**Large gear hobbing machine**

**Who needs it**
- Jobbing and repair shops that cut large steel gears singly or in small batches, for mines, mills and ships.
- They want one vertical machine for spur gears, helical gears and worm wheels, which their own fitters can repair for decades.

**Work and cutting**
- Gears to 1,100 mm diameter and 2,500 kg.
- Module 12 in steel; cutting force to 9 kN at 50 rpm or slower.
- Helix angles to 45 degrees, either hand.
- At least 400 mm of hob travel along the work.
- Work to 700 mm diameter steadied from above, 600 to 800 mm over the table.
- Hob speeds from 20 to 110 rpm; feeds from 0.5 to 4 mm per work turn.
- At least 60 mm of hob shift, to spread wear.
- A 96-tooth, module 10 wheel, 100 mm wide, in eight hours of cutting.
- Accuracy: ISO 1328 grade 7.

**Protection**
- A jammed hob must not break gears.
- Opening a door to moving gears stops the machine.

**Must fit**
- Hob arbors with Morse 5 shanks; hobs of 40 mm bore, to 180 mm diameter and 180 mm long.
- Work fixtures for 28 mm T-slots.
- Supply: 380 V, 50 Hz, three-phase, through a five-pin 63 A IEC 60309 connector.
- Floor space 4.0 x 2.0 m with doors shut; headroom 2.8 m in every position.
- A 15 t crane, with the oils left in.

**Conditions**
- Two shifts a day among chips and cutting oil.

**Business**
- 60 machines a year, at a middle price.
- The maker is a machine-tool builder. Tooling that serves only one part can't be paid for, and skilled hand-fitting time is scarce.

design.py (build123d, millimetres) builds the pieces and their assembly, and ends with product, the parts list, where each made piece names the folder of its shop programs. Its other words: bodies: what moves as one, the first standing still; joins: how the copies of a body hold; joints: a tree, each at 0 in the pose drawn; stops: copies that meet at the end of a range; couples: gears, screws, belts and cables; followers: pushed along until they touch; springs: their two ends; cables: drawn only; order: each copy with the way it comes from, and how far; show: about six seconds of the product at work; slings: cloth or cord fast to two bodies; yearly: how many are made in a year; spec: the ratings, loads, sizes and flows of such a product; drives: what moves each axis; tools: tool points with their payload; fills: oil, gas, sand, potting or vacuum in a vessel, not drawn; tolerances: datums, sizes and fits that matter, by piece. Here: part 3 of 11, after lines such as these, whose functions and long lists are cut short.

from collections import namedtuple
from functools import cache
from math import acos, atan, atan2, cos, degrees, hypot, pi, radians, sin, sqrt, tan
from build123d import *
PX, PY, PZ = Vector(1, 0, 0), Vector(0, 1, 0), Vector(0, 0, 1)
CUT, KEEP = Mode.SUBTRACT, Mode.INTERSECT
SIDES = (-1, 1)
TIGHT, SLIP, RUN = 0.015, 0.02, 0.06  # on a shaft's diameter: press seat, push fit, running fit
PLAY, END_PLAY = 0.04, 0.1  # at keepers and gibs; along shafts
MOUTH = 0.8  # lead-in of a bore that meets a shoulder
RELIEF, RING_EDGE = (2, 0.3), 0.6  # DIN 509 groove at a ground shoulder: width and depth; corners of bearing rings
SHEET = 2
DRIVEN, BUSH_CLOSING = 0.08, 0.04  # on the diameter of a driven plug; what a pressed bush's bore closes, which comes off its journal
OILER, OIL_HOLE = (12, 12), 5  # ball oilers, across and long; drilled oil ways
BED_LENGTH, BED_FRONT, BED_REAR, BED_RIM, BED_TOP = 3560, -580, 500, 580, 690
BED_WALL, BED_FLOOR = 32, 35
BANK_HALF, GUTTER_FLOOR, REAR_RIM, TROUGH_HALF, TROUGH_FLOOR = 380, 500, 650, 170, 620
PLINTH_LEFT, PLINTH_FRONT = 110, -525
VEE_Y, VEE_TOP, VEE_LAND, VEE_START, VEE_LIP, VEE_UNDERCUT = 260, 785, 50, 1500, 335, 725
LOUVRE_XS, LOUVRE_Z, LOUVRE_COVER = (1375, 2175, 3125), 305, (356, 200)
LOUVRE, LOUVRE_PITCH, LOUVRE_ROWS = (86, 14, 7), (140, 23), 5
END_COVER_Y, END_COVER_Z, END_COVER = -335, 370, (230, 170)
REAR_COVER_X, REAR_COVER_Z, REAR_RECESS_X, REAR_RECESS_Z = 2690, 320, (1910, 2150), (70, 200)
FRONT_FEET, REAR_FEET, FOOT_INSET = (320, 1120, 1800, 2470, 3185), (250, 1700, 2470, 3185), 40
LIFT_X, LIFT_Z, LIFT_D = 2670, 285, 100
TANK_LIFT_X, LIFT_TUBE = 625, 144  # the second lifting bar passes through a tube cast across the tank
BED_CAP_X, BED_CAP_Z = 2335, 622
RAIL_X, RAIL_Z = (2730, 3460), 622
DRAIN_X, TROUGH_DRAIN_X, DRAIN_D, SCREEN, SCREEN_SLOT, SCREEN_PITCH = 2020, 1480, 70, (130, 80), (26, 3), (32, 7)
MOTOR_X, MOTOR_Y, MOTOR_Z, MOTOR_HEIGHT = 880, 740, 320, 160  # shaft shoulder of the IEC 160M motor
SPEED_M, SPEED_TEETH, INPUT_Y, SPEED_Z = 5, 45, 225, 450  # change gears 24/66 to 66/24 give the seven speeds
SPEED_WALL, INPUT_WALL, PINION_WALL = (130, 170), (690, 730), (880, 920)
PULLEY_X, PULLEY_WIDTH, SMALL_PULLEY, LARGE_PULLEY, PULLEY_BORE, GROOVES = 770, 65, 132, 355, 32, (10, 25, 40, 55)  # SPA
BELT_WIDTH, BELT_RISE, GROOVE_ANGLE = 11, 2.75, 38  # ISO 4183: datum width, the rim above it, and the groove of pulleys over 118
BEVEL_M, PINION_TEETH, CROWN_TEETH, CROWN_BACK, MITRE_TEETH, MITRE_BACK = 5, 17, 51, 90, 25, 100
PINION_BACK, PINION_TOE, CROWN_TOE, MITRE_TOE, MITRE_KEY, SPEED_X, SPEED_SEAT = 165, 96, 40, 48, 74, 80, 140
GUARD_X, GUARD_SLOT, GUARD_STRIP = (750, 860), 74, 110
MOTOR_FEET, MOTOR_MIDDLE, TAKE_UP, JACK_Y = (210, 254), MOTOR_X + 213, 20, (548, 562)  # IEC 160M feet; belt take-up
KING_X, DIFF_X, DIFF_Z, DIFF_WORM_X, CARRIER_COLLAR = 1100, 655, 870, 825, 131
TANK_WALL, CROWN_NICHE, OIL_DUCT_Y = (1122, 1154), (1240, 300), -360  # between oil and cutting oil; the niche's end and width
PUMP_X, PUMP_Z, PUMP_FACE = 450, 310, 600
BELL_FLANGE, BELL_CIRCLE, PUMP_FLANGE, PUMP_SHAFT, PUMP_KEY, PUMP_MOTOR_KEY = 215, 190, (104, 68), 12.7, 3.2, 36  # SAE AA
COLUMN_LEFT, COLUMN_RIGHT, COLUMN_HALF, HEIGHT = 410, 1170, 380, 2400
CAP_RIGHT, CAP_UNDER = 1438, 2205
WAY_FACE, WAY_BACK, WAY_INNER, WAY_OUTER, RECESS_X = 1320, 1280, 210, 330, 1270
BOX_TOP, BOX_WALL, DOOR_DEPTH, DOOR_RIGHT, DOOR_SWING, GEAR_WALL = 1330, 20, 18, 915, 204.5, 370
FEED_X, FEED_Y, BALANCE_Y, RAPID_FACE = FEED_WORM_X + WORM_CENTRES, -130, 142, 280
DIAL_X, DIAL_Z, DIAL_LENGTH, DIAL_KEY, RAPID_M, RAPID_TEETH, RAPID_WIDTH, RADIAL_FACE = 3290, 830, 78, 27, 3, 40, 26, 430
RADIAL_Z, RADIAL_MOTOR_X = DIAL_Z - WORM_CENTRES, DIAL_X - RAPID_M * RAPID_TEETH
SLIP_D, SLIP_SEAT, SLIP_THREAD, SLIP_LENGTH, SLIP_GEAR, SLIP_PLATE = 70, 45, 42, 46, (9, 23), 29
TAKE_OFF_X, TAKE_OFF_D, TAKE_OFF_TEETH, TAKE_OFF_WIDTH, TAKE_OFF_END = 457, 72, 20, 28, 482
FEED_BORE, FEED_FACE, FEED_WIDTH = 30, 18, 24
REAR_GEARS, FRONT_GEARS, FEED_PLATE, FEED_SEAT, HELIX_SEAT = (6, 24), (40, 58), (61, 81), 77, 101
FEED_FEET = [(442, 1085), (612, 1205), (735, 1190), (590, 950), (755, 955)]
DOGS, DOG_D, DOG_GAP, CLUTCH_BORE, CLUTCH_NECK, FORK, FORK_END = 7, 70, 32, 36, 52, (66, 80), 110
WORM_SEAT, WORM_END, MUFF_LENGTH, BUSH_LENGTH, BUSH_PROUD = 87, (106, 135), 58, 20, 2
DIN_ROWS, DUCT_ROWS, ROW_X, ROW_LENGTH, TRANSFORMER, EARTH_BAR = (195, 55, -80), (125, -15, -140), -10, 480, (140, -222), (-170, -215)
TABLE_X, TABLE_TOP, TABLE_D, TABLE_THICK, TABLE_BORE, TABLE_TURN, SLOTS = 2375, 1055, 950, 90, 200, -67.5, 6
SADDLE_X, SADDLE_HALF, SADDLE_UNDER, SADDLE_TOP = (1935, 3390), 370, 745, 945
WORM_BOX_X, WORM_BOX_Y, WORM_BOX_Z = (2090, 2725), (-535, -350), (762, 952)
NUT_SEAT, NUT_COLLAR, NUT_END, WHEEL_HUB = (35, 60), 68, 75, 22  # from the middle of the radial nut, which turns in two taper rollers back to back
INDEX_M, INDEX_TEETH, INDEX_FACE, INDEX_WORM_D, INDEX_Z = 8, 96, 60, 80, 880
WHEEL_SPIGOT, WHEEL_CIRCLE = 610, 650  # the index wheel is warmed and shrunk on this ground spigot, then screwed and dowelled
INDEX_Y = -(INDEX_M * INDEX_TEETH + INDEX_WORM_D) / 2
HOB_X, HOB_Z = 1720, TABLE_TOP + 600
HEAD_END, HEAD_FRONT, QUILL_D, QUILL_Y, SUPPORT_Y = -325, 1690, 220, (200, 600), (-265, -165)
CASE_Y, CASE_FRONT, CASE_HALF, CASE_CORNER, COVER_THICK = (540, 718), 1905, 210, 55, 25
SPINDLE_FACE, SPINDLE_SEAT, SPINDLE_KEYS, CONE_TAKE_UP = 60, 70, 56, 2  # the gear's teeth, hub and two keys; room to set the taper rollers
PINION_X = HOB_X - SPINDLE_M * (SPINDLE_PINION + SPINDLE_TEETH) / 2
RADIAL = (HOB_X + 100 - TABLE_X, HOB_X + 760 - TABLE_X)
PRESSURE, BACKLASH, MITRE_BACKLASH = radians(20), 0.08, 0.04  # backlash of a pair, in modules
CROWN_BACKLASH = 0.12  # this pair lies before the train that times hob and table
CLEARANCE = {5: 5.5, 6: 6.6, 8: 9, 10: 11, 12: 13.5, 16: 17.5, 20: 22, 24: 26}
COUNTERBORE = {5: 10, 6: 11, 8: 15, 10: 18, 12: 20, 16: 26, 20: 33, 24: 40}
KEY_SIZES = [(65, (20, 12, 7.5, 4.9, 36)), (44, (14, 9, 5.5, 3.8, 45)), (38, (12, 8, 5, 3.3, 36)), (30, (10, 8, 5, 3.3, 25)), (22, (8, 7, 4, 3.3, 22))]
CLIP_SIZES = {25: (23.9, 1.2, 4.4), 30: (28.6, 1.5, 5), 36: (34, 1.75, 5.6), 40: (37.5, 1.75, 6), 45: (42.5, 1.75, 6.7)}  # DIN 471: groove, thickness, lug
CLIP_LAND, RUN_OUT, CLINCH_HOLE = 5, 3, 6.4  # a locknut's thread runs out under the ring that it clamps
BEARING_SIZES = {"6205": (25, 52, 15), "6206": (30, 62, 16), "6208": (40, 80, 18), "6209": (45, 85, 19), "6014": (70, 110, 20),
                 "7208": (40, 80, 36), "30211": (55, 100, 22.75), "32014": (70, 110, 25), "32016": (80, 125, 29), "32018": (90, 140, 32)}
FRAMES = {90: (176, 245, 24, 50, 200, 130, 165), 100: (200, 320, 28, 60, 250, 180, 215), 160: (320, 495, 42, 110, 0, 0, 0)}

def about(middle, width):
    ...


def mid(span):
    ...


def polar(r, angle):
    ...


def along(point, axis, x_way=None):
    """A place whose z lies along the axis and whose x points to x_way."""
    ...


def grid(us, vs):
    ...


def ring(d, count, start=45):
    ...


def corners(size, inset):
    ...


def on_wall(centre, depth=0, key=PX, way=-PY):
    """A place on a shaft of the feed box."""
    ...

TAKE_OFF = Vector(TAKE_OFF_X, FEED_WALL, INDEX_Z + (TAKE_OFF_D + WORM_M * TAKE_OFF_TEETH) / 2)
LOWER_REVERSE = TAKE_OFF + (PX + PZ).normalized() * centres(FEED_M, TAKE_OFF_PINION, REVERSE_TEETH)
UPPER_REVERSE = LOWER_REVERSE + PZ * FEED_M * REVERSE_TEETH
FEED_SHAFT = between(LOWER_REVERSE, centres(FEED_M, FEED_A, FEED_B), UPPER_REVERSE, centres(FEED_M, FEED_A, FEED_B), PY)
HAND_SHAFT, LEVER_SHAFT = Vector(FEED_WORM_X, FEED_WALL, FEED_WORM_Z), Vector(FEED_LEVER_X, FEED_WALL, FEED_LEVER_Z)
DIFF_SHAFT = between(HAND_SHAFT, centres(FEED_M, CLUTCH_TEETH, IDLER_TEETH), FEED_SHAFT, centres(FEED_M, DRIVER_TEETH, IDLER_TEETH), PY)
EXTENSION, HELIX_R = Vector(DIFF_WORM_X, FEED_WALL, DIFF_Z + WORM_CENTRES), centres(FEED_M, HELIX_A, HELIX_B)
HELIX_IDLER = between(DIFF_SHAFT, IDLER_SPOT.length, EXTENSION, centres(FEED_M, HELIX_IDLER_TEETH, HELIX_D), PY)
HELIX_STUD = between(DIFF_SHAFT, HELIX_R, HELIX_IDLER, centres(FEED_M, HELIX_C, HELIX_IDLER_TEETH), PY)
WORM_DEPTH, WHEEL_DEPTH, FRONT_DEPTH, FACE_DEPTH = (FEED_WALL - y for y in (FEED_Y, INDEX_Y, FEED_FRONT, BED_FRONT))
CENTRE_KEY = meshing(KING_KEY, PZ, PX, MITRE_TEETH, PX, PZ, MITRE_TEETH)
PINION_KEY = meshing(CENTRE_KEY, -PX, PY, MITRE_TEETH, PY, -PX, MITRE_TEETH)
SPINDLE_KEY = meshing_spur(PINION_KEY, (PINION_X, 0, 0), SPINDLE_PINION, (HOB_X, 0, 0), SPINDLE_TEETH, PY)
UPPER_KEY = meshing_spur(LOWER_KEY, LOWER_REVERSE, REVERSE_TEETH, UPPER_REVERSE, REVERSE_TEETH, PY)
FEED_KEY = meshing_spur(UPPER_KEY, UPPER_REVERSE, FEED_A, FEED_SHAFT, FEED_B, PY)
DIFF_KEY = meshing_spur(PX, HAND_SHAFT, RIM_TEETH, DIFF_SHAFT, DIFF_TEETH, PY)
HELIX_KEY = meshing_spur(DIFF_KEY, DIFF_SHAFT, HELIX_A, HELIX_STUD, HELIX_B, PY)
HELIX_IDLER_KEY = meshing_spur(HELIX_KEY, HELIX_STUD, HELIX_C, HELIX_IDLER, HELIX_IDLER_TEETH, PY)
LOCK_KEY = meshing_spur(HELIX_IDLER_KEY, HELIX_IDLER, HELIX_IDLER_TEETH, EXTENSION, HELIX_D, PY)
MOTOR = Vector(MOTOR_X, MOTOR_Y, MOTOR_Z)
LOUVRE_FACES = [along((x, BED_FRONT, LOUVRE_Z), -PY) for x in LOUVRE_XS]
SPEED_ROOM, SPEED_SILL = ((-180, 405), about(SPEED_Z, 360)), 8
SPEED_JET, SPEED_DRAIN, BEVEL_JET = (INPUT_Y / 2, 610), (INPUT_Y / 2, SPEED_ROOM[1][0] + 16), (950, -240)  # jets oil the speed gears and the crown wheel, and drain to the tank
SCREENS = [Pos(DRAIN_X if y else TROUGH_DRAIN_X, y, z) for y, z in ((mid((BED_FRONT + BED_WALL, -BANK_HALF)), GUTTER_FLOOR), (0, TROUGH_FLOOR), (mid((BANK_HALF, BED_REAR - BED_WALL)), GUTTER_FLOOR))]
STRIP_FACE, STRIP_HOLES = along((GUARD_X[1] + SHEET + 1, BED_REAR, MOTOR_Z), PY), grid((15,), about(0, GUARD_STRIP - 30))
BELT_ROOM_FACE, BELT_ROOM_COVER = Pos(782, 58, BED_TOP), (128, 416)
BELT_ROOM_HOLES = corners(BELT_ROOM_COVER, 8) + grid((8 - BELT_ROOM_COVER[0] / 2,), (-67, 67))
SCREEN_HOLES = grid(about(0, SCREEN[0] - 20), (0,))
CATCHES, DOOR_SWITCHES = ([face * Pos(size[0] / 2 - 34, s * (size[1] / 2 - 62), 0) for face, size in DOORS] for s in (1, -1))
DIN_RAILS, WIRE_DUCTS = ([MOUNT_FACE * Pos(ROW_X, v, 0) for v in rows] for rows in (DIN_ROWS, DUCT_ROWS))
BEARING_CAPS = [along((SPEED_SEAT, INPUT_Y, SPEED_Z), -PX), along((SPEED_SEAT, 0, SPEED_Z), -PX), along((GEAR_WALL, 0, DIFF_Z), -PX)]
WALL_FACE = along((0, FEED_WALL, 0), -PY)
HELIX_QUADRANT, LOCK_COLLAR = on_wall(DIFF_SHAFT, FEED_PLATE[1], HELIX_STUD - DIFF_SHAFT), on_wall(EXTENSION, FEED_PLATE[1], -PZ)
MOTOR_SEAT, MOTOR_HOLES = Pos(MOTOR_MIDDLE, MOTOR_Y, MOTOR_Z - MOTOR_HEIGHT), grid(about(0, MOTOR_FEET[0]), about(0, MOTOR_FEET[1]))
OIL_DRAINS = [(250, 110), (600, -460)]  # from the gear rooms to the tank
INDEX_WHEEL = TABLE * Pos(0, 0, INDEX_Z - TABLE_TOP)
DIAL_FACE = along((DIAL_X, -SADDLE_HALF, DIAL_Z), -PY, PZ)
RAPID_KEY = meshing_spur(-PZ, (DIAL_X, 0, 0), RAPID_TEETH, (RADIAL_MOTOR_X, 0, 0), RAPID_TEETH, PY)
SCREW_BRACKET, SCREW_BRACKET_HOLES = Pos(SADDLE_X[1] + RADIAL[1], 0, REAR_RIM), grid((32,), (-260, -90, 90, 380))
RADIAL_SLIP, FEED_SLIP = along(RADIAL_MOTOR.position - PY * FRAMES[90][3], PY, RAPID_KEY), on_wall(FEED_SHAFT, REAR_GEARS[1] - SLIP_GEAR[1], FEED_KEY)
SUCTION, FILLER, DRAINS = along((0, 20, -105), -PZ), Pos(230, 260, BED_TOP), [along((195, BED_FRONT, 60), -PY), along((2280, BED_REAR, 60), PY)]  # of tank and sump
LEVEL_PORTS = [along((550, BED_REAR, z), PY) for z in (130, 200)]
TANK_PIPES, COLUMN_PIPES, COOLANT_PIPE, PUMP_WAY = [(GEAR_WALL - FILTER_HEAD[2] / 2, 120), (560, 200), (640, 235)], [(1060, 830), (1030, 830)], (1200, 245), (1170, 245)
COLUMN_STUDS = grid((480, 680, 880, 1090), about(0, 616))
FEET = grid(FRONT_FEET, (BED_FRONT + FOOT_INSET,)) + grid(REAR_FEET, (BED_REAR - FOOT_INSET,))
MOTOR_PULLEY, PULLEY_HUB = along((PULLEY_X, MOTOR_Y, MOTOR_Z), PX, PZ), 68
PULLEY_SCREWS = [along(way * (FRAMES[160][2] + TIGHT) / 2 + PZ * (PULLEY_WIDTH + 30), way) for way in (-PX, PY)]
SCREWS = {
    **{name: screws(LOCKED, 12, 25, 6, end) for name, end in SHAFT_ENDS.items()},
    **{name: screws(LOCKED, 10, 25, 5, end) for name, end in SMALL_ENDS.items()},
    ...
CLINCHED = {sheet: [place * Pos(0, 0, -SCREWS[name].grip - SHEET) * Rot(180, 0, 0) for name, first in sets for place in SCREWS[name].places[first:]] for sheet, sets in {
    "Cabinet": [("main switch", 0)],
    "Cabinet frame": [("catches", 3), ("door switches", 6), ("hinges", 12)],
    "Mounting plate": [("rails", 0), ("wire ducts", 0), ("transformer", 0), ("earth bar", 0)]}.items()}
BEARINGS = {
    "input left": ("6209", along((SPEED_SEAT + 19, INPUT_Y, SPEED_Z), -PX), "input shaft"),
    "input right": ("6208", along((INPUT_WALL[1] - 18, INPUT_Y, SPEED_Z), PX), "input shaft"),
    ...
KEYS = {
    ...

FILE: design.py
    "feed a": (FEED_BORE, on_wall(UPPER_REVERSE, FEED_SEAT + FEED_WIDTH / 2, UPPER_KEY), "upper reverse"),
    "feed b": (FEED_BORE, on_wall(FEED_SHAFT, FEED_SEAT + FEED_WIDTH / 2, FEED_KEY), "feed shaft"),
    "feed driver": (FEED_BORE, FEED_SLIP * Pos(0, 0, SLIP_LENGTH / 2), "feed shaft"),
    "differential gear": (FEED_BORE, on_wall(DIFF_SHAFT, FRONT_GEARS[1] - FEED_WIDTH / 2, DIFF_KEY), "differential shaft"),
    "helix a": (FEED_BORE, on_wall(DIFF_SHAFT, HELIX_SEAT + 1.5 * FEED_WIDTH, DIFF_KEY), "differential shaft"),
    "helix b": (FEED_BORE, on_wall(HELIX_STUD, HELIX_SEAT + 1.5 * FEED_WIDTH, HELIX_KEY), "helix sleeve"),
    "helix c": (FEED_BORE, on_wall(HELIX_STUD, HELIX_SEAT + FEED_WIDTH / 2, HELIX_KEY), "helix sleeve"),
    "helix idler": (FEED_BORE, on_wall(HELIX_IDLER, HELIX_SEAT + FEED_WIDTH / 2, HELIX_IDLER_KEY), "helix idler"),
    "idler spacer": (FEED_BORE, on_wall(HELIX_IDLER, HELIX_SEAT + 1.5 * FEED_WIDTH, HELIX_IDLER_KEY), "helix idler"),
    "helix d": (FEED_BORE, on_wall(EXTENSION, HELIX_SEAT + FEED_WIDTH / 2, LOCK_KEY), "lock sleeve"),
    "lock collar": (FEED_BORE, LOCK_COLLAR * Pos(0, 0, 7.5), "frame", 14),
    "diff worm": (24, along((DIFF_WORM_X, -120, EXTENSION.Z), PY, -PZ), "frame"),
    "extension": (24, along((DIFF_WORM_X, -151, EXTENSION.Z), PY, -PZ), "frame"),
    "centre left": (45, along((KING_X + MITRE_KEY, 0, HOB_Z), PX, CENTRE_KEY), "centre shaft"),
    "centre right": (45, along((PINION_X - MITRE_KEY, 0, HOB_Z), PX, CENTRE_KEY), "centre shaft"),
    "head mitre": (45, along((PINION_X, MITRE_KEY, HOB_Z), PY, PINION_KEY), "pinion shaft"),
    **{f"spindle gear {n}": (70, along((HOB_X, QUILL_Y[1] + SPINDLE_SEAT / 2, HOB_Z), PY, SPINDLE_KEY * s), "spindle", SPINDLE_KEYS) for n, s in enumerate(SIDES, 1)},
    "radial wheel": (70, along((DIAL_X, 0, RADIAL_Z), PX, PZ), "radial nut"),
    "radial screw": (40, along((SCREW_BRACKET.position.X + 24, 0, RADIAL_Z), PX), "frame"),
    "dial": (24, along((DIAL_X, -SADDLE_HALF - DIAL_KEY, DIAL_Z), PY, -PZ), "radial worm"),
    "radial gear": (24, along((DIAL_X, RADIAL_FACE - 30, DIAL_Z), PY, -PZ), "radial worm"),
    "pump motor": (24, along((PUMP_X, PUMP_FACE - PUMP_MOTOR_KEY, PUMP_Z), PY, PZ), "pump rotor"),
    "radial motor": (24, along((RADIAL_MOTOR_X, RADIAL_FACE - 30, DIAL_Z), PY, RAPID_KEY), "radial rotor"),
}
# The hubs that pass the cutting power have a second key opposite the first
KEYS.update({f"{name} 2": (KEYS[name][0], KEYS[name][1] * Rot(0, 0, 180), KEYS[name][2]) for name in ("crown wheel", "centre left", "centre right", "head mitre")})

# Circlips: shaft diameter, the face that they bear on, and the shaft
CIRCLIPS = {
    "input right": (40, along((INPUT_WALL[1], INPUT_Y, SPEED_Z), PX), "Input shaft-1"),
    "speed right": (40, along((PINION_WALL[1], 0, SPEED_Z), PX), "Speed shaft-1"),
    "sun drive": (45, along((KING_X - MITRE_TOE, 0, DIFF_Z), PX), "Sun shaft-1"),
    "sun right": (45, along((DIFF_X + MITRE_TOE, 0, DIFF_Z), -PX), "Sun shaft-1"),
    "sun left": (45, along((DIFF_X - MITRE_TOE, 0, DIFF_Z), PX), "Sun stub-1"),
    "spline top": (45, Pos(KING_X, 0, CAP_UNDER + 40), "Spline shaft-1"),
    "feed top": (40, Pos(FEED_X, FEED_Y, CAP_UNDER + 40), "Feed screw-1"),
    **{f"{worm} {end}": (25, BEARINGS[f"{worm} {end}"][1] * Pos(0, 0, 15), f"Worm shaft-{n}") for n, worm in enumerate(("feed worm", "diff worm"), 1) for end in ("front", "rear")},
    "index": (45, BEARING_CAPS[2], "Index shaft-1"),
    "table shaft left": (45, along((GEAR_WALL - 25, INDEX_Y, INDEX_Z), -PX), "Table shaft-1"),
    "take-off worm": (45, along((TAKE_OFF_END, INDEX_Y, INDEX_Z), PX), "Table shaft-1"),
    "take-off wheel": (FEED_BORE, on_wall(TAKE_OFF, WHEEL_DEPTH - TAKE_OFF_WIDTH / 2, way=PY), "Take-off shaft-1"),
    "lower reverse": (FEED_BORE, on_wall(LOWER_REVERSE, FRONT_GEARS[1] - FEED_WIDTH, way=PY), "Reverse shaft-1"),
    "upper reverse": (FEED_BORE, on_wall(UPPER_REVERSE, FRONT_GEARS[1] - FEED_WIDTH, way=PY), "Reverse shaft-2"),
    "differential shaft": (FEED_BORE, on_wall(DIFF_SHAFT, REAR_GEARS[0] - END_PLAY, way=PY), "Differential shaft-1"),
    "differential gear": (FEED_BORE, on_wall(DIFF_SHAFT, FRONT_GEARS[1] - FEED_WIDTH, way=PY), "Differential shaft-1"),
    "centre left": (45, along((KING_X + MITRE_TOE, 0, HOB_Z), -PX), "Centre shaft-1"),
    "centre right": (45, along((PINION_X - MITRE_TOE, 0, HOB_Z), PX), "Centre shaft-1"),
    "head mitre": (45, along((PINION_X, MITRE_TOE, HOB_Z), -PY), "Pinion shaft-1"),
    "pinion front": (40, BEARINGS["pinion front"][1] * Pos(0, 0, 18), "Pinion shaft-1"),
    "pinion rear": (45, BEARINGS["pinion rear"][1] * Pos(0, 0, 19), "Pinion shaft-1"),
    "hand shaft": (CLUTCH_BORE, on_wall(HAND_SHAFT, FRONT_DEPTH - BUSH_PROUD - END_PLAY, way=PY), "Hand feed shaft-1"),
    "radial worm": (25, DIAL_FACE, "Radial worm-1"),
}

# Dowels, one round and one relieved to each joint: diameter, length, their middles on the joint, and the piece that they are driven into
DOWELS = {
    "column": (12, 30, [Pos(x, y, BED_TOP) for x, y in ((580, -308), (985, 308))], "Bed-1"),
    "drive bracket": (12, 30, [Pos(x, y, BED_TOP) for x, y in ((950, 185), (1150, -185))], "Bed-1"),
    "pedestal": (12, 30, [Pos(499, s * 45, BED_TOP) for s in SIDES], "Bed-1"),
    "gearbox": (12, 30, [along((COLUMN_LEFT, y, 1020), -PX) for y in (-290, 300)], "Column-1"),
    "feed box": (8, 20, [WALL_FACE * Pos(u + 13, v, 0) for u, v in (FEED_FEET[0], FEED_FEET[-1])], "Gearbox-1"),
    "tailstock": (12, 30, [Pos(x, y, SADDLE_TOP) for x, y in ((2950, -330), (3320, 330))], "Saddle-1"),
    "index wheel": (12, 30, [INDEX_WHEEL * Pos(*spot, INDEX_FACE / 2) * Rot(180, 0, 0) for spot in ring(WHEEL_CIRCLE, 2, 15)], "Table-1"),
    "worm housing": (12, 30, [along((TABLE_X + s * 255, WORM_BOX_Y[1], 805), -PY) for s in SIDES], "Saddle-1"),
    "gear cover": (8, 20, [along((x, CASE_Y[1], HOB_Z + z), PY) for x, z in ((1545, 185), (1750, -190))], "Hob head-1"),
    "carrier cover": (8, 20, [along((DIFF_X - MITRE_BACK - END_PLAY, s * 112, DIFF_Z), -PX) for s in SIDES], "Differential carrier-1"),
}

# Plain bushes: bore, outside, place, and the piece that they are pressed into
BUSHES = {
    "lever": (20, 26, on_wall(LEVER_SHAFT, BUSH_PROUD), "Gearbox-1"),
    "hand rear": (32, 40, on_wall(HAND_SHAFT, BUSH_PROUD), "Gearbox-1"),
    "clutch gear": (32, 40, on_wall(HAND_SHAFT, REAR_GEARS[1] - 1), "Clutch gear-1"),
    "hand front": (CLUTCH_BORE, 44, on_wall(HAND_SHAFT, FRONT_DEPTH - BUSH_PROUD + BUSH_LENGTH), "Gearbox-1"),
    "idler": (FEED_BORE, 36, on_wall(DIFF_SHAFT, REAR_GEARS[0] + BUSH_LENGTH + 2), "Feed idler-1"),
    "extension": (FEED_BORE, 36, on_wall(EXTENSION, FEED_PLATE[1]), "Feed box-1"),
}

# Switchgear on the three rails, from the left: piece, number, width, height, depth
SWITCHGEAR = [
    [("Main motor breaker", 1, 45, 90, 80), ("Axial motor breaker", 1, 45, 90, 80), ("Small motor breaker", 2, 45, 90, 80), ("Coolant breaker", 1, 45, 90, 80),
     ("Control breaker", 2, 36, 82, 70), ("Safety relay", 1, 22.5, 96, 110), ("Limit relay module", 1, 70, 80, 70)],
    [("Main contactor", 2, 45, 85, 92), ("Contactor", 7, 45, 77, 86)],
    [("Power terminals", 1, 180, 50, 48), ("Control terminals", 1, 240, 44, 42)],
]


def along_rails():
    """Each device's place and size, by the name of its copy."""
    devices = {}
    for rail, row in zip(DIN_RAILS, SWITCHGEAR):
        left = 22 - ROW_LENGTH / 2
        for piece, count, *size in row:
            for n in range(1, count + 1):
                devices[f"{piece}-{n}"] = (rail * Pos(left + size[0] / 2, 0, 0), tuple(size))
                left += size[0] + 5
    return devices


DEVICES = along_rails()


# ---------------------------------------------------------------- features

def datum(origin):
    """Features that follow are dimensioned in the machine's frame; this point is the piece's origin."""
    return Locations(-Vector(origin))


def across(axis, at):
    """The sketch plane square to an axis. Its coordinates are the other two of x, y, z, in that order."""
    return {"x": Plane.YZ.offset(at), "y": Plane.XZ.offset(-at), "z": Plane.XY.offset(at)}[axis]


def pull(sketch, axis, span, mode):
    way = {"x": PX, "y": PY, "z": PZ}[axis]
    add(extrude(sketch, max(span) - min(span), dir=way, mode=Mode.PRIVATE), mode=mode)


def prism(axis, outline, span, r=0, mode=Mode.ADD):
    """An outline with corners of radius r, extruded over a span of the axis."""
    with BuildSketch(across(axis, min(span))) as section:
        Polygon(*outline, align=None)
        if r:
            fillet(section.vertices(), r)
    pull(section.sketch, axis, span, mode)


def block(xs, ys, zs, r=0, axis="z", mode=Mode.ADD):
    """A pad or pocket between limits; its edges along the axis have the radius r."""
    (u0, u1), (v0, v1), span = {"x": (ys, zs, xs), "y": (xs, zs, ys), "z": (xs, ys, zs)}[axis]
    prism(axis, [(u0, v0), (u1, v0), (u1, v1), (u0, v1)], span, r, mode)


def pocket(xs, ys, zs, r=0, axis="z"):
    block(xs, ys, zs, r, axis, CUT)


def nooks(outline):
    """The inside corners of a sketch."""
    face = outline.sketch.face()
    return [v for v in outline.vertices() if sum(face.is_inside(Vector(v) + spot) for spot in ring(1, 24, 1)) > 13]


def boss(axis, spots, d, span, mode=Mode.ADD):
    """Round bosses at one centre or a list of them."""
    with BuildSketch(across(axis, min(span))) as section:
        with Locations(*(spots if isinstance(spots, list) else [spots])):
            Circle(d / 2)
    pull(section.sketch, axis, span, mode)


def bore(axis, spots, d, span):
    boss(axis, spots, d, span, CUT)


def flats(count, width, span, mode=Mode.ADD):
    """A square or hexagon about z, by its width across flats."""
    with BuildSketch(across("z", min(span))) as section:
        RegularPolygon(width / 2, count, major_radius=False)
    pull(section.sketch, "z", span, mode)


def revolved(profile, mode=Mode.ADD):
    """A profile of (radius, z) turned about z."""
    with BuildSketch(Plane.XZ) as section:
        Polygon(*profile, align=None)
    add(revolve(section.sketch, Axis.Z, mode=Mode.PRIVATE), mode=mode)


def turned(start, *steps, hole=0, edge=1, mouth=0):
    """A stepped round along z from start; each step is (diameter, the z where it ends). Both ends are chamfered: edge outside, mouth in the hole."""
    outside, z = [], start
    for d, to in steps:
        outside += [(d / 2, z), (d / 2, to)]
        z = to
    if edge:
        (r0, z0), (r1, z1) = outside[0], outside[-1]
        outside = [(r0 - edge, z0), (r0, z0 + edge), *outside[1:-1], (r1, z1 - edge), (r1 - edge, z1)]
    inside = [(hole / 2, z - mouth), (hole / 2, start + mouth)] if mouth else []
    revolved([(hole / 2 + mouth, start), *outside, (hole / 2 + mouth, z), *inside])


def ground(start, *steps, **ends):
    """A stepped round whose fits are ground: each has a relief for the wheel where it meets a shoulder."""
    turned(start, *steps, **ends)
    width, depth = RELIEF
    for (d, z), (next_d, _) in zip(steps, steps[1:]):
        seat, far = min(d, next_d), z + (width if next_d < d else -width)
        if seat != round(seat) and abs(next_d - d) > 3:
            root = round(seat) / 2 - depth
            revolved([(root, z), (root + 1, z), (root + 1, far), (root, far)], CUT)


def lead_in(d, face, way):
    """The chamfer at the mouth of a bore that runs from a face at this z."""
    revolved([(0, face), (d / 2 + MOUTH, face), (d / 2 - 1, face + way * (MOUTH + 1)), (0, face + way * (MOUTH + 1))], CUT)


def drills(places, d, span):
    return [place * Solid.make_cylinder(d / 2, span[1] - span[0], across("z", span[0])) for place in places]


def drilled(places, d, span):
    add(drills(places, d, span), mode=CUT)


def clearance(*names, sunk=0):
    """Clearance holes for sets of screws, counterbored by sunk above the head's seat."""
    for name in names:
        s = SCREWS[name]
        drilled(s.places, CLEARANCE[s.d], (-s.grip, 0))
        if sunk:
            drilled(s.places, COUNTERBORE[s.d], (0, sunk))


def tapped(*names):
    add([hole for s in map(SCREWS.get, names) for hole in drills(s.places, s.d, (-s.length - s.d / 2, -s.grip))], mode=CUT)


def clinched(sheet):
    drilled(CLINCHED[sheet], CLINCH_HOLE, (-SHEET, 0))


def housed(*names, lead=0):
    """Bearing seats, open by lead on the side that the bearing comes from."""
    for name in names:
        size, place, _ = BEARINGS[name]
        _, outside, width = BEARING_SIZES[size]
        drilled([place], outside, (0, width + lead))


def doweled(*names):
    for name in names:
        d, length, places, _ = DOWELS[name]
        drilled(places, d, (-length / 2, length / 2 + 2))


def clip_groove(d, face, way):
    """The groove for a circlip that bears on a face at this z."""
    groove, thick, _ = CLIP_SIZES[d]
    far = face + way * (thick + 0.1)
    revolved([(groove / 2, face), (d / 2 + 1, face), (d / 2 + 1, far), (groove / 2, far)], CUT)


def end_thread(d, face, way):
    """The tapped hole for the screw of an end washer."""
    bore("z", (0, 0), d, (face, face + way * max(2.25 * d, 27)))


def key_section(d):
    """DIN 6885: width, height, depth in the shaft, depth in the hub, and the length used here."""
    return next(row for over, row in KEY_SIZES if d > over)


def keyseat(d, *middles, length=0):
    width, _, depth, _, usual = key_section(d)
    with BuildSketch(across("x", d / 2 - depth)) as seat:
        with Locations(*[(0, z) for z in middles]):
            SlotOverall(length or usual, width, rotation=90)
    pull(seat.sketch, "x", (0, depth + 1), CUT)


def keyed_bore(d, span):
    width, _, _, depth, _ = key_section(d)
    bore("z", (0, 0), d, span)
    pocket((0, d / 2 + depth), about(0, width + SLIP), span)


def splined(size, span, play=0, mode=Mode.ADD):
    """ISO 14 straight-sided spline of eight teeth, centred on its tips; a shaft has the play taken off, and flat roots."""
    minor, major, width = (v - play for v in size)
    with BuildSketch(across("z", min(span))) as section:
        with PolarLocations(0, 4, angular_range=180):
            Rectangle(major + 2, width)
        Circle(major / 2, mode=KEEP)
        if play:
            RegularPolygon(minor / 2, 8, rotation=22.5)
        else:
            Circle(minor / 2)
    pull(section.sketch, "z", span, mode)


def nipples(*places):
    """The pipe unions of a bought unit."""
    add(drills(places, 17, (0, 14)))
    drilled(places, 9, (-4, 14))

def oil_ways(oilers, depth):
    """Seats for ball oilers, and the holes that lead on from them."""
    d, length = OILER
    point = length + 0.3 * (d - OIL_HOLE)
    with Locations(*oilers):
        revolved([(0, 5), (d / 2, 5), (d / 2, -length), (OIL_HOLE / 2, -point), (OIL_HOLE / 2, -depth), (0, -depth)], CUT)


def lead_cone(d, end, rise, length):
    """A taper at the upper end of a round, which leads it into a seal or bush."""
    revolved([(d / 2 - rise, end), (d / 2 + rise, end), (d / 2 + rise, end - 2 * length)], CUT)


def stop_groove(r, width, angles, span):
    """An arc whose ends meet a stop pin."""
    with BuildSketch(across("z", min(span))) as arc:
        SlotArc(Edge.make_circle(r, start_angle=angles[0], end_angle=angles[1]), width)
    pull(arc.sketch, "z", span, CUT)


def channel(axis, width, depth, span):
    """Sheet folded to a U: its back lies on z = 0 and its legs rise to depth."""
    with BuildSketch(across(axis, min(span))) as section:
        with Locations((0, depth)):
            RectangleRounded(width, 2 * depth, 2 * SHEET)
            RectangleRounded(width - 2 * SHEET, 2 * (depth - SHEET), SHEET, mode=CUT)
            Rectangle(width, depth, align=(Align.CENTER, Align.MIN), mode=CUT)
    pull(section.sketch, axis, span, Mode.ADD)


def tray(length, width, depth):
    """Sheet with four folded sides and relieved corners."""
    relief = 4 * SHEET + 1
    channel("x", width, depth, about(0, length - relief))
    channel("y", length, depth, about(0, width - relief))


def lug(axis, at, side, width, span):
    """A foot on z = 0, folded outward from the sheet wall whose outer face lies at `at`."""
    with BuildSketch(across(axis, min(span))) as section:
        with Locations((at + side * (width - SHEET), width)):
            RectangleRounded(2 * width, 2 * width, 2 * SHEET)
            RectangleRounded(2 * (width - SHEET), 2 * (width - SHEET), SHEET, mode=CUT)
        with Locations((at, SHEET)):
            Rectangle(2 * width, 2 * SHEET, mode=KEEP)
    pull(section.sketch, axis, span, Mode.ADD)


def half_tooth(m, z, r, backlash=BACKLASH):
    """Half the angle that a 20 degree involute tooth takes at radius r, less its share of the backlash."""
    base = m * z / 2 * cos(PRESSURE)
    rolled = acos(base / max(r, base))
    return (pi / 2 - backlash / 2) / z + tan(PRESSURE) - PRESSURE - tan(rolled) + rolled


@cache
def gear_section(m, z):
    """A toothed outline with one tooth on +x. Small pinions show the fillet that the hob leaves at the root."""
    root, tip = m * (z / 2 - 1.25), m * (z / 2 + 1)
    start = max(root, m * z / 2 * cos(PRESSURE))
    foot = 0.3 * m if start > root + m / 2 else 0
    start = max(start, root + foot)

    def flank(r, side, tooth=0, wider=0):
        return polar(r, 360 * tooth / z + side * degrees(half_tooth(m, z, r) + wider / r))

    with BuildLine() as tooth:
        for side in SIDES:
            inner = flank(start, side)
            ThreePointArc(inner, flank((start + tip) / 2, side), flank(tip, side))
            if foot:
                ThreePointArc(flank(root, side, wider=foot), flank(root + (start - root) / 4, side, wider=foot / 3), inner)
            elif start > root:
                Line(flank(root, side), inner)
        ThreePointArc(flank(tip, -1), (tip, 0), flank(tip, 1))
        ThreePointArc(flank(root, 1, wider=foot), polar(root, 180 / z), flank(root, -1, 1, foot))
    return Face(Wire([edge.rotate(Axis.Z, 360 * k / z) for k in range(z) for edge in tooth.edges()]))


def spur_teeth(m, z, span):
    pull(across("z", min(span)) * gear_section(m, z), "z", span, Mode.ADD)


def helical_teeth(m, z, width, worm_d):
    """The rim, about z = 0, of a lightly loaded wheel that slides into mesh along its axis: right-hand teeth at the worm's lead angle."""
    twist = degrees(width / worm_d / z)
    section = gear_section(m, z)
    add(loft([Pos(0, 0, s * width / 2) * Rot(0, 0, s * twist) * section for s in SIDES], ruled=True, mode=Mode.PRIVATE))


def wheel_flank(m, z, worm_d, backlash, height, side):
    """The root corner and the flank that a worm on +x generates in its wheel, in the plane at this height."""
    r, pitch_r = worm_d / 2, m * z / 2
    deepest, points = sqrt((r + 1.02 * m)**2 - height**2), []
    for k in range(6):
        reach = deepest + (r - 1.05 * m - deepest) * k / 5
        radius = hypot(reach, height)
        thread = m / 2 * atan2(height, reach) + side * ((pi + backlash) * m / 4 - (radius - r) * tan(PRESSURE))
        contact = (reach - r) / (m / 2 * height / radius**2 + side * tan(PRESSURE) * reach / radius)
        points.append(Vector(pitch_r + r - reach, contact, height).rotate(Axis.Z, degrees((thread - contact) / pitch_r)))
    return [Vector(pitch_r + r - sqrt((r + 1.25 * m)**2 - height**2), points[0].Y, height), *points]


def wheel_teeth(m, z, width, worm_d, backlash=BACKLASH):
    """A worm wheel's rim about z = 0, with one tooth on +x. The gaps are throated: they wrap the worm, which bears along lines across the face."""
    sections = []
    for k in range(-3, 4):
        (left_root, *left), (right_root, *right) = (wheel_flank(m, z, worm_d, backlash, k * (width + 1) / 6, side) for side in SIDES)
        floor = Wire.make_polygon([left[0], left_root, right_root, right[0]], close=False)
        sections.append(Wire([*floor.edges(), Edge.make_spline(right), Edge.make_line(right[-1], left[-1]), Edge.make_spline(left[::-1])]))
    cutter = Solid.make_loft(sections)
    Cylinder(m * (z / 2 + 1), width)
    with PolarLocations(0, z, 180 / z):
        add(cutter, mode=CUT)


def worm_thread(m, d, turns, backlash=BACKLASH):
    """A right-hand single-start worm about z = 0, where its groove lies on +x."""
    lead, root, over = pi * m, d / 2 - 1.2 * m, d / 2 + 1.1 * m
    gap = [(r, (lead + backlash * m) / 4 + (r - d / 2) * tan(PRESSURE)) for r in (root, over)]
    with BuildSketch(Plane.XZ) as section:
        Polygon(*[(r, -h) for r, h in gap], *gap[::-1], align=None)
    groove = sweep(section.sketch, Edge.make_helix(lead, lead, d / 2), is_frenet=True, mode=Mode.PRIVATE)
    Cylinder(d / 2 + m, round(turns * lead), rotation=(0, 0, 90))
    for k in range(-(turns // 2) - 1, turns // 2 + 1):
        add(Pos(0, 0, k * lead) * groove, mode=CUT)


def bevel_teeth(z, mate, face, back, hub):
    """A straight bevel gear with its apex at the origin, one tooth on +x, and a hub that ends at z = back."""
    m, cone = BEVEL_M, atan2(z, mate)
    length, virtual = m * hypot(z, mate) / 2, z / cos(cone)
    toe = 1 - face / length

    def heel(height, scale=1):
        return scale * (length * sin(cone) + height * cos(cone)), scale * (length * cos(cone) - height * sin(cone))

    def flank(height, side):
        r = m * virtual / 2 + height
        angle = pi / virtual - half_tooth(m, virtual, r, MITRE_BACKLASH if z == mate else CROWN_BACKLASH)
        return r * cos(angle) - m * virtual / 2, side * r * sin(angle)

    rim, dish = heel(-2.6 * m), heel(-1.8 * m, toe)
    neck = min(hub / 2, rim[0] - 1)
    revolved([(0, dish[1]), dish, heel(m, toe), heel(m), rim, (neck, rim[1]), (neck, back), (0, back)])
    sections = []
    for scale in (toe - 0.05, 1.05):
        x, height = heel(0, scale)
        with BuildSketch(Plane((x, 0, height), (cos(cone), 0, -sin(cone)), (sin(cone), 0, cos(cone)))) as gap:
            with BuildLine():
                left, right = (ThreePointArc(*[Vector(flank(h * m, side)) * scale for h in (-1.2, 0, 1.2)]) for side in SIDES)
                Line(left @ 0, right @ 0)
                Line(left @ 1, right @ 1)
            make_face()
        sections.append(gap.sketch)
    cutter = loft(sections, ruled=True, mode=Mode.PRIVATE)
    with PolarLocations(0, z, 180 / z):
        add(cutter, mode=CUT)


# ---------------------------------------------------------------- bed and main drive

def make_bed():
    front, rear, bank = BED_FRONT + BED_WALL, BED_REAR - BED_WALL, BANK_HALF - BED_WALL
    end_seat = SCREW_BRACKET.position
    bays = [(TANK_WALL[1], 1580), (1610, 2370), (2400, 2890), (2920, BED_LENGTH - BED_WALL)]
    with BuildPart() as bed:
        block((0, BED_LENGTH), (BED_FRONT, BED_REAR), (0, BED_RIM), 12)
        block((PLINTH_LEFT, COLUMN_RIGHT), (PLINTH_FRONT, BED_REAR), (BED_RIM, BED_TOP))
        block((0, 2 * PLINTH_LEFT), (-240, BED_REAR), (BED_RIM, BED_TOP), 12)
        block((COLUMN_RIGHT - 50, BED_LENGTH), (0, BED_REAR), (BED_RIM, REAR_RIM), 12)
        block((COLUMN_RIGHT, BED_LENGTH), about(0, 2 * BANK_HALF), (BED_RIM - 50, BED_TOP), 6, "x")
        prism("x", [(BED_FRONT, 425), (BED_FRONT - 14, 438), (BED_FRONT - 14, 452), (BED_FRONT, 460)], (1100, BED_LENGTH - 12))  # ledge
        block((mid(RAIL_X) - 375, mid(RAIL_X) + 375), (-BANK_HALF, 0), about(RAIL_Z, 50))
        for y in (-VEE_Y, VEE_Y):
            lip, shoulder = VEE_LIP - VEE_Y, VEE_TOP - (VEE_LIP - VEE_Y - VEE_LAND / 2)
            half = [(lip - 20, BED_TOP), (lip - 20, VEE_UNDERCUT), (lip, VEE_UNDERCUT), (lip, shoulder), (VEE_LAND / 2, VEE_TOP)]
            prism("x", [(y + u, z) for u, z in half] + [(y - u, z) for u, z in half[::-1]], (VEE_START, BED_LENGTH))
        # Gutters, chip trough, the apron's well and the saddle's inner stop
        for ys in ((front, -BANK_HALF), (BANK_HALF, rear)):
            pocket((COLUMN_RIGHT + 30, end_seat.X), ys, (GUTTER_FLOOR, BED_TOP), 25)
        pocket((RECESS_X + 30, end_seat.X), about(0, 2 * TROUGH_HALF), (TROUGH_FLOOR, BED_TOP), 25)
        pocket((end_seat.X, BED_LENGTH), about(0, 2 * BANK_HALF), (end_seat.Z, VEE_TOP))
        pocket((RECESS_X + 20, WAY_FACE + 60), about(0, 2 * WAY_INNER), (TROUGH_FLOOR, BED_TOP), 15)
        stop = DIAL_X - NUT_SEAT[1] + RADIAL[0]
        block((stop - 60, stop), (-50, 50), (TROUGH_FLOOR, 700), 8)
        # Oil tank, belt room and sumps between ribs
        for xs in ((SPEED_WALL[1], INPUT_WALL[0]), (INPUT_WALL[1], PINION_WALL[0]), (PINION_WALL[1], TANK_WALL[0])):
            prism("x", [(front, BED_FLOOR), (rear, BED_FLOOR), (rear, BED_TOP - 40), (PLINTH_FRONT + BED_WALL, BED_TOP - 40),
                        (PLINTH_FRONT + BED_WALL, BED_RIM - BED_WALL), (front, BED_RIM - BED_WALL)], xs, 12, CUT)
        low, high = GUTTER_FLOOR - BED_WALL, TROUGH_FLOOR - BED_WALL
        for xs in bays:
            prism("x", [(front, BED_FLOOR), (rear, BED_FLOOR), (rear, low), (bank, low), (bank, high), (-bank, high), (-bank, low), (front, low)], xs, 12, CUT)
        # A jet oils the bevel pinion; its oil returns to the tank by a duct through the belt room
        block((TANK_WALL[0], CROWN_NICHE[0] + BED_WALL), about(0, CROWN_NICHE[1] + 2 * BED_WALL), (BED_FLOOR, high), 12)
        pocket((KING_X, CROWN_NICHE[0]), about(0, CROWN_NICHE[1]), (BED_FLOOR, high), 12)
        block((INPUT_WALL[0], PINION_WALL[1]), about(OIL_DUCT_Y, 130), (0, 120), 12, "x")
        pocket((INPUT_WALL[0], PINION_WALL[1]), about(OIL_DUCT_Y, 80), (BED_FLOOR, 95), 12, "x")
        block(about(MOTOR_MIDDLE, 390), (rear - 20, BED_REAR), (0, 115))  # keeps the motor base's bolt holes blind
        for y in (-VEE_Y, VEE_Y):
            block((1300, BED_LENGTH - BED_WALL), about(y, 24), (BED_FLOOR, high))
        with Locations(*grid((1450, 1820, 2170, LIFT_X, 3080, 3370), (0,))):
            pocket(about(0, 190), about(0, 2 * VEE_Y + 30), (BED_FLOOR, 430), 50, "y")
        pocket((bays[0][1], bays[-1][0]), (-150, 150), (BED_FLOOR, 430), 50, "x")
        pocket((0, SPEED_WALL[0]), *SPEED_ROOM, 25, "x")
        block((0, 15), SPEED_ROOM[0], about(SPEED_ROOM[1][0], 2 * SPEED_SILL))
        pocket((BED_WALL, SPEED_WALL[1]), (front, -212), (BED_FLOOR, BED_RIM - BED_WALL), 12, "x")
        pocket((BED_WALL, SPEED_WALL[1]), (-180, rear), (BED_FLOOR, 238), 12, "x")
        drilled(SCREENS, DRAIN_D, (-BED_WALL - 5, 0))  # drains to the coolant sump
        # Levelling pockets, windows and lifting holes
        with Locations(*[Pos(x, y) * Rot(0, 0, 180 * (y > 0)) for x, y in FEET]):
            block(about(0, 180), (-20, 65), (BED_FLOOR, 150))
            pocket(about(0, 130), (-FOOT_INSET, 38), (BED_FLOOR, 122), 10, "y")
        with Locations(*LOUVRE_FACES):
            pocket(about(0, LOUVRE_COVER[0] - 56), about(0, LOUVRE_COVER[1] - 44), (-BED_WALL, 0), 15)
        pocket((BED_LENGTH - BED_WALL, BED_LENGTH), about(END_COVER_Y, END_COVER[0] - 64), about(END_COVER_Z, END_COVER[1] - 44), 15, "x")
        pocket((LIFT_X + LIFT_D / 2 + BED_WALL, REAR_COVER_X + LOUVRE_COVER[0] / 2 - 28), (rear, BED_REAR), about(REAR_COVER_Z, LOUVRE_COVER[1] - 44), 15, "y")  # hand hole beside the lifting hole
        block((REAR_RECESS_X[0] - 24, REAR_RECESS_X[1] + 24), (bank, BED_REAR), (0, REAR_RECESS_Z[1] + 24), 12)  # walls the recess off from the sump
        pocket(REAR_RECESS_X, (bank + 24, BED_REAR), REAR_RECESS_Z, 20, "y")
        for ys in ((BED_FRONT, front), (rear, BED_REAR)):
            bore("y", (LIFT_X, LIFT_Z), LIFT_D, ys)
        boss("y", (TANK_LIFT_X, LIFT_Z), LIFT_TUBE, (front, rear))
        bore("y", (TANK_LIFT_X, LIFT_Z), LIFT_D, (BED_FRONT, BED_REAR))
        bore("y", (BED_CAP_X, BED_CAP_Z), 80, (-BANK_HALF, 8 - BANK_HALF))
        # Main drive
        pocket((PULLEY_X - 8, PULLEY_X + PULLEY_WIDTH + 8), (rear, BED_REAR), (225, 560), 10, "y")
        pocket((INPUT_WALL[1] + 4, PULLEY_X + PULLEY_WIDTH + 3), about(BELT_ROOM_FACE.position.Y, BELT_ROOM_COVER[1] - 36), (BED_TOP - 45, BED_TOP), 10)
        bore("x", (INPUT_Y, SPEED_Z), 80, (SPEED_WALL[0], INPUT_WALL[1]))
        bore("x", (0, SPEED_Z), 80, (SPEED_WALL[0], PINION_WALL[1]))
        drilled(BEARING_CAPS[:2], 126, (0, SPEED_SEAT - SPEED_WALL[0]))
        bore("z", (KING_X, 0), 266, (high - 5, BED_TOP))
        bore("x", SPEED_JET, 10, SPEED_WALL)
        bore("x", SPEED_DRAIN, 30, SPEED_WALL)
        drilled(DOOR_SWITCHES[2:3], 10, (-SPEED_WALL[1], 0))
        bore("y", (PUMP_X, PUMP_Z), 150, (rear, BED_REAR))
        bore("z", OIL_DRAINS + TANK_PIPES + [COOLANT_PIPE, PUMP_WAY, BEVEL_JET], 20, (high - 5, BED_TOP))
        drilled([FILLER, *DRAINS, *LEVEL_PORTS], 24, (-45, 0))
        housed("input left", "input right", "speed left", "speed right")
        bore("z", COLUMN_STUDS, 24, (BED_TOP - 40, BED_TOP))
        tapped("coolant pump", "screens", "feet", "louvres", "end cover", "rear cover", "dog rail", "motor base", "belt guard", "guard strip", "belt room cover", "pump bell",
               "junction box", "duct", "riser", "drive bracket", "pedestal", "screw bracket", "speed caps", "bed earth", "hinges", "catches", "door switches", "bank plugs")
        doweled("column", "drive bracket", "pedestal")
    return bed.part


def plate(size, thickness, holes, d=6, r=6):
    """A flat cover with its screw holes."""
    block(about(0, size[0]), about(0, size[1]), (0, thickness), r)
    bore("z", holes, CLEARANCE[d], (0, thickness))


@cache
def make_cover(size, thickness, inset):
    with BuildPart() as cover:
        plate(size, thickness, corners(size, inset))
    return cover.part


@cache
def make_louvre_cover(size, columns):
    length, width, height = LOUVRE

    def hood(base):
        return Solid.make_wedge(length, height, width, height, width, length - height, width, Plane((-length / 2, width / 2, base), PX, -PY))

    with BuildPart() as cover:
        plate(size, SHEET, corners(size, 12))
        outer, inner = hood(SHEET), hood(0)
        with GridLocations(*LOUVRE_PITCH, columns, LOUVRE_ROWS):
            add(outer)
            add(inner, mode=CUT)
    return cover.part


@cache
def make_chip_screen():
    with BuildPart() as screen:
        plate(SCREEN, SHEET, SCREEN_HOLES)
        with BuildSketch():
            with GridLocations(*SCREEN_PITCH, 2, 9):
                SlotOverall(*SCREEN_SLOT)
        extrude(amount=SHEET, mode=CUT)
    return screen.part


@cache
def make_core_plug():
    with BuildPart() as plug:
        turned(0, (80 + DRIVEN, 12))
    return plug.part


def make_dog_rail():
    with BuildPart() as rail, datum((mid(RAIL_X), -BANK_HALF, RAIL_Z)):
        block(RAIL_X, (-BANK_HALF - 36, -BANK_HALF), about(RAIL_Z, 40))
        pocket(RAIL_X, (-BANK_HALF - 36, -BANK_HALF - 26), about(RAIL_Z, 10))  # T-slot 10
        pocket(RAIL_X, (-BANK_HALF - 26, -BANK_HALF - 19), about(RAIL_Z, 17))
        clearance("dog rail", sunk=30)
    return rail.part


@cache
def make_motor(frame):
    """A fan-cooled IEC motor. The shaft's shoulder is the origin; the terminal box lies on +x, or beside the feet on +y."""
    d, length, shaft_d, _, flange, spigot, circle = FRAMES[frame]
    neck, cowl = 55, round(0.68 * length)
    shield = 0 if flange else -5  # a foot motor's end shield stands back from the shoulder, clear of the pulley's hub
    with BuildPart() as motor:
        revolved([(0, shield), (0.3 * d, shield), (0.36 * d, -neck), (0.43 * d, -neck), (0.43 * d, -cowl), (d / 2, -cowl), (d / 2, -length), (0, -length)])
        fillet(motor.edges().sort_by(Axis.Z)[0], d / 9)
        with PolarLocations(0.45 * d, 24, 7.5):
            block(about(0, 0.09 * d), about(0, d / 50), (-cowl, -neck))
        for share, count in ((0.14, 8), (0.23, 14), (0.32, 20)):
            bore("z", ring(2 * share * d, count), d / 15, (-length, 6 - length))
        if flange:
            boss("z", (0, 0), flange, (-round(flange / 21), 0))
            boss("z", (0, 0), spigot - SLIP, (0, 3.5))
            bore("z", (0, 0), spigot - 20, (0, 3.5))
            bore("z", ring(circle, 4), 12 if frame == 90 else 14.5, (-20, 0))
            block((0.4 * d, d / 2 + 26), (-42, 42), (-neck - 95, -neck - 10), 8, "x")
        else:
            block((-75, 75), (0.4 * d, d / 2 + 70), (-290, -140), 14, "y")
            for s in SIDES:
                block((-frame, 20 - frame), (s * 70, s * 158), (-345, -80))
                block((-frame, -90), (s * 70, s * 100), (-330, -80))
                pocket((20 - frame, -78), (s * 114, s * 170), (-345, -80))
            bore("x", grid(about(0, 254), about(-213, 210)), 14.5, (-frame, 20 - frame))
            boss("x", (0, -213), 26, (0.4 * d, d / 2 + 12))
            with Locations((d / 2 + 32, 0, -213)):
                Torus(22, 6)
        bore("z", (0, 0), shaft_d + 6, (-cowl, 4))
    return motor.part


@cache
def make_motor_shaft(frame, key_at):
    _, length, d, out, *_ = FRAMES[frame]
    with BuildPart() as shaft:
        turned(END_PLAY - round(0.68 * length), (d + 6 - RUN, 0), (d + TIGHT, out))
        keyseat(d, key_at)
        if frame == 160:
            end_thread(16, out, -1)
    return shaft.part


def make_motor_base():
    """The motor slides in slots, pushed by two jack screws, to tension the belts."""
    top, xs = MOTOR_Z - MOTOR_HEIGHT, about(MOTOR_MIDDLE, 390)
    with BuildPart() as base, datum(MOTOR):
        block(xs, (BED_REAR, MOTOR_Y + 220), (top - 40, top))
        block(xs, (BED_REAR, BED_REAR + 25), (20, top))
        for x in about(MOTOR_MIDDLE, 120):
            prism("x", [(BED_REAR, 20), (BED_REAR + 25, 20), (MOTOR_Y + 200, top - 40), (BED_REAR, top - 40)], about(x, 20))
        for x in about(MOTOR_MIDDLE, MOTOR_FEET[0]):
            block(about(x, 40), JACK_Y, (top - 10, top + 28), 6, "y")
        with BuildSketch(Plane(MOTOR_SEAT).offset(-40), mode=Mode.PRIVATE) as slots:
            with Locations(*MOTOR_HOLES):
                SlotCenterToCenter(2 * TAKE_UP, CLEARANCE[12], rotation=90)
        pull(slots.sketch, "z", (0, 40), CUT)
        clearance("motor base")
        tapped("jacks")
    return base.part


@cache
def make_bed_dog():
    """It stands in the rail's T-slot and reaches up under the saddle's limit switch."""
    with BuildPart() as dog:
        prism("x", [(-15, 0), (-15, 12), (50.5, 12), (50.5, -26), (38, -26), (38, 0)], (-15, 15))
        bore("z", (0, 0), CLEARANCE[8], (0, 12))
    return dog.part


def belt_section(depth, play=0):
    """An SPA groove down to a depth below the rim, as (height over the datum line, across)."""
    return [(h, s * ((BELT_WIDTH - play) / 2 + h * tan(radians(GROOVE_ANGLE / 2)))) for s in SIDES for h in (BELT_RISE, BELT_RISE - depth)[::s]]


def make_pulley(d, hole):
    rim = d / 2 + BELT_RISE
    with BuildPart() as pulley:
        turned(0, (2 * rim, PULLEY_WIDTH))
        for z in GROOVES:
            revolved([(d / 2 + h, z + across_belt) for h, across_belt in belt_section(14)], CUT)
        if d > 200:
            for face, floor in ((0, 24), (PULLEY_WIDTH, PULLEY_WIDTH - 24)):
                revolved([(40, face), (rim - 24, face), (rim - 28, floor), (44, floor)], CUT)
        keyed_bore(hole, (0, PULLEY_WIDTH))
    return pulley.part


def make_small_pulley():
    d = FRAMES[160][2]
    with BuildPart() as pulley:
        add(make_pulley(SMALL_PULLEY, d))
        boss("z", (0, 0), PULLEY_HUB, (PULLEY_WIDTH, MOTOR_X - PULLEY_X))
        keyed_bore(d, (0, MOTOR_X - PULLEY_X))
        lead_in(d, MOTOR_X - PULLEY_X, -1)
        drilled(PULLEY_SCREWS, 8, (-2, 15))
    return pulley.part


@cache
def make_belt():
    """An SPA belt about the large pulley's axis, with the motor on +x."""
    span = hypot(MOTOR_Y - INPUT_Y, MOTOR_Z - SPEED_Z)
    large, small = LARGE_PULLEY / 2, SMALL_PULLEY / 2
    leave = degrees(acos((large - small) / span))
    (a, b), (c, d) = ([Vector(polar(r, s * leave)) + (x, 0) for s in SIDES] for r, x in ((large, 0), (small, span)))
    with BuildPart() as belt:
        with BuildLine():
            ThreePointArc(a, (-large, 0), b)
            Line(b, d)
            ThreePointArc(d, (span + small, 0), c)
            Line(c, a)
        with BuildSketch(Plane(a, a.normalized(), a.cross(PZ))):
            Polygon(*belt_section(10, SLIP), align=None)
        sweep()
    return belt.part


def guard_outline(inset):
    """The belt guard's side in y and z, from the bed's wall round the motor pulley."""
    r, (upper, lower) = 100 - inset, (45, -92)
    ends = [Vector(MOTOR_Y, MOTOR_Z) + polar(r, a) for a in (upper, lower)]
    walls = [(BED_REAR, p.Y + (p.X - BED_REAR) / tan(radians(a))) for p, a in zip(ends, (upper, lower))]
    with BuildSketch() as side:
        with BuildLine():
            Polyline(ends[0], *walls, ends[1])
            ThreePointArc(ends[1], (MOTOR_Y + r, MOTOR_Z), ends[0])
        make_face()
    return side.sketch


def make_guard_band():
    end = Vector(guard_outline(SHEET).vertices().sort_by(Axis.Y)[-1])
    with BuildPart() as band, datum(MOTOR):
        pull(across("x", GUARD_X[0]) * (guard_outline(0) - guard_outline(SHEET)), "x", GUARD_X, Mode.ADD)
        prism("x", [end, end + polar(10, 45), end + (-1, 15), end - (1, 0)], GUARD_X, mode=CUT)
    return band.part


def make_guard_side():
    with BuildPart() as side, datum(MOTOR):
        pull(across("x", GUARD_X[0] - SHEET) * guard_outline(0), "x", (0, SHEET), Mode.ADD)
        pocket(about(GUARD_X[0], 10), (BED_REAR, BED_REAR + 2 * SHEET), (0, 800))
        with Locations(along((GUARD_X[0] - SHEET, BED_REAR, 0), PY, -PX)):
            lug("y", 0, 1, 28, (232, 640))
        clearance("belt guard")
    return side.part


def make_guard_back():
    with BuildPart() as back, datum(MOTOR):
        pull(across("x", GUARD_X[1]) * guard_outline(0), "x", (0, SHEET), Mode.ADD)
        pocket(about(GUARD_X[1], 10), (BED_REAR - 40, MOTOR_Y + GUARD_SLOT / 2 + TAKE_UP), about(MOTOR_Z, GUARD_SLOT), GUARD_SLOT / 2 - 1, "x")
    return back.part


def make_guard_strip():
    """Closes the slot by which the guard passes over the motor's shaft."""
    with BuildPart() as strip:
        block((0, SHEET), about(0, GUARD_STRIP), (2 * SHEET, MOTOR_Y - GUARD_SLOT / 2 - BED_REAR))
        lug("y", SHEET, 1, 24, about(0, GUARD_STRIP))
        bore("z", STRIP_HOLES, CLEARANCE[6], (0, SHEET))
    return strip.part


def make_belt_room_sheet(thickness):
    """Cover and gasket keep the differential's oil off the belts."""
    with BuildPart() as sheet:
        plate(BELT_ROOM_COVER, thickness, BELT_ROOM_HOLES)
    return sheet.part
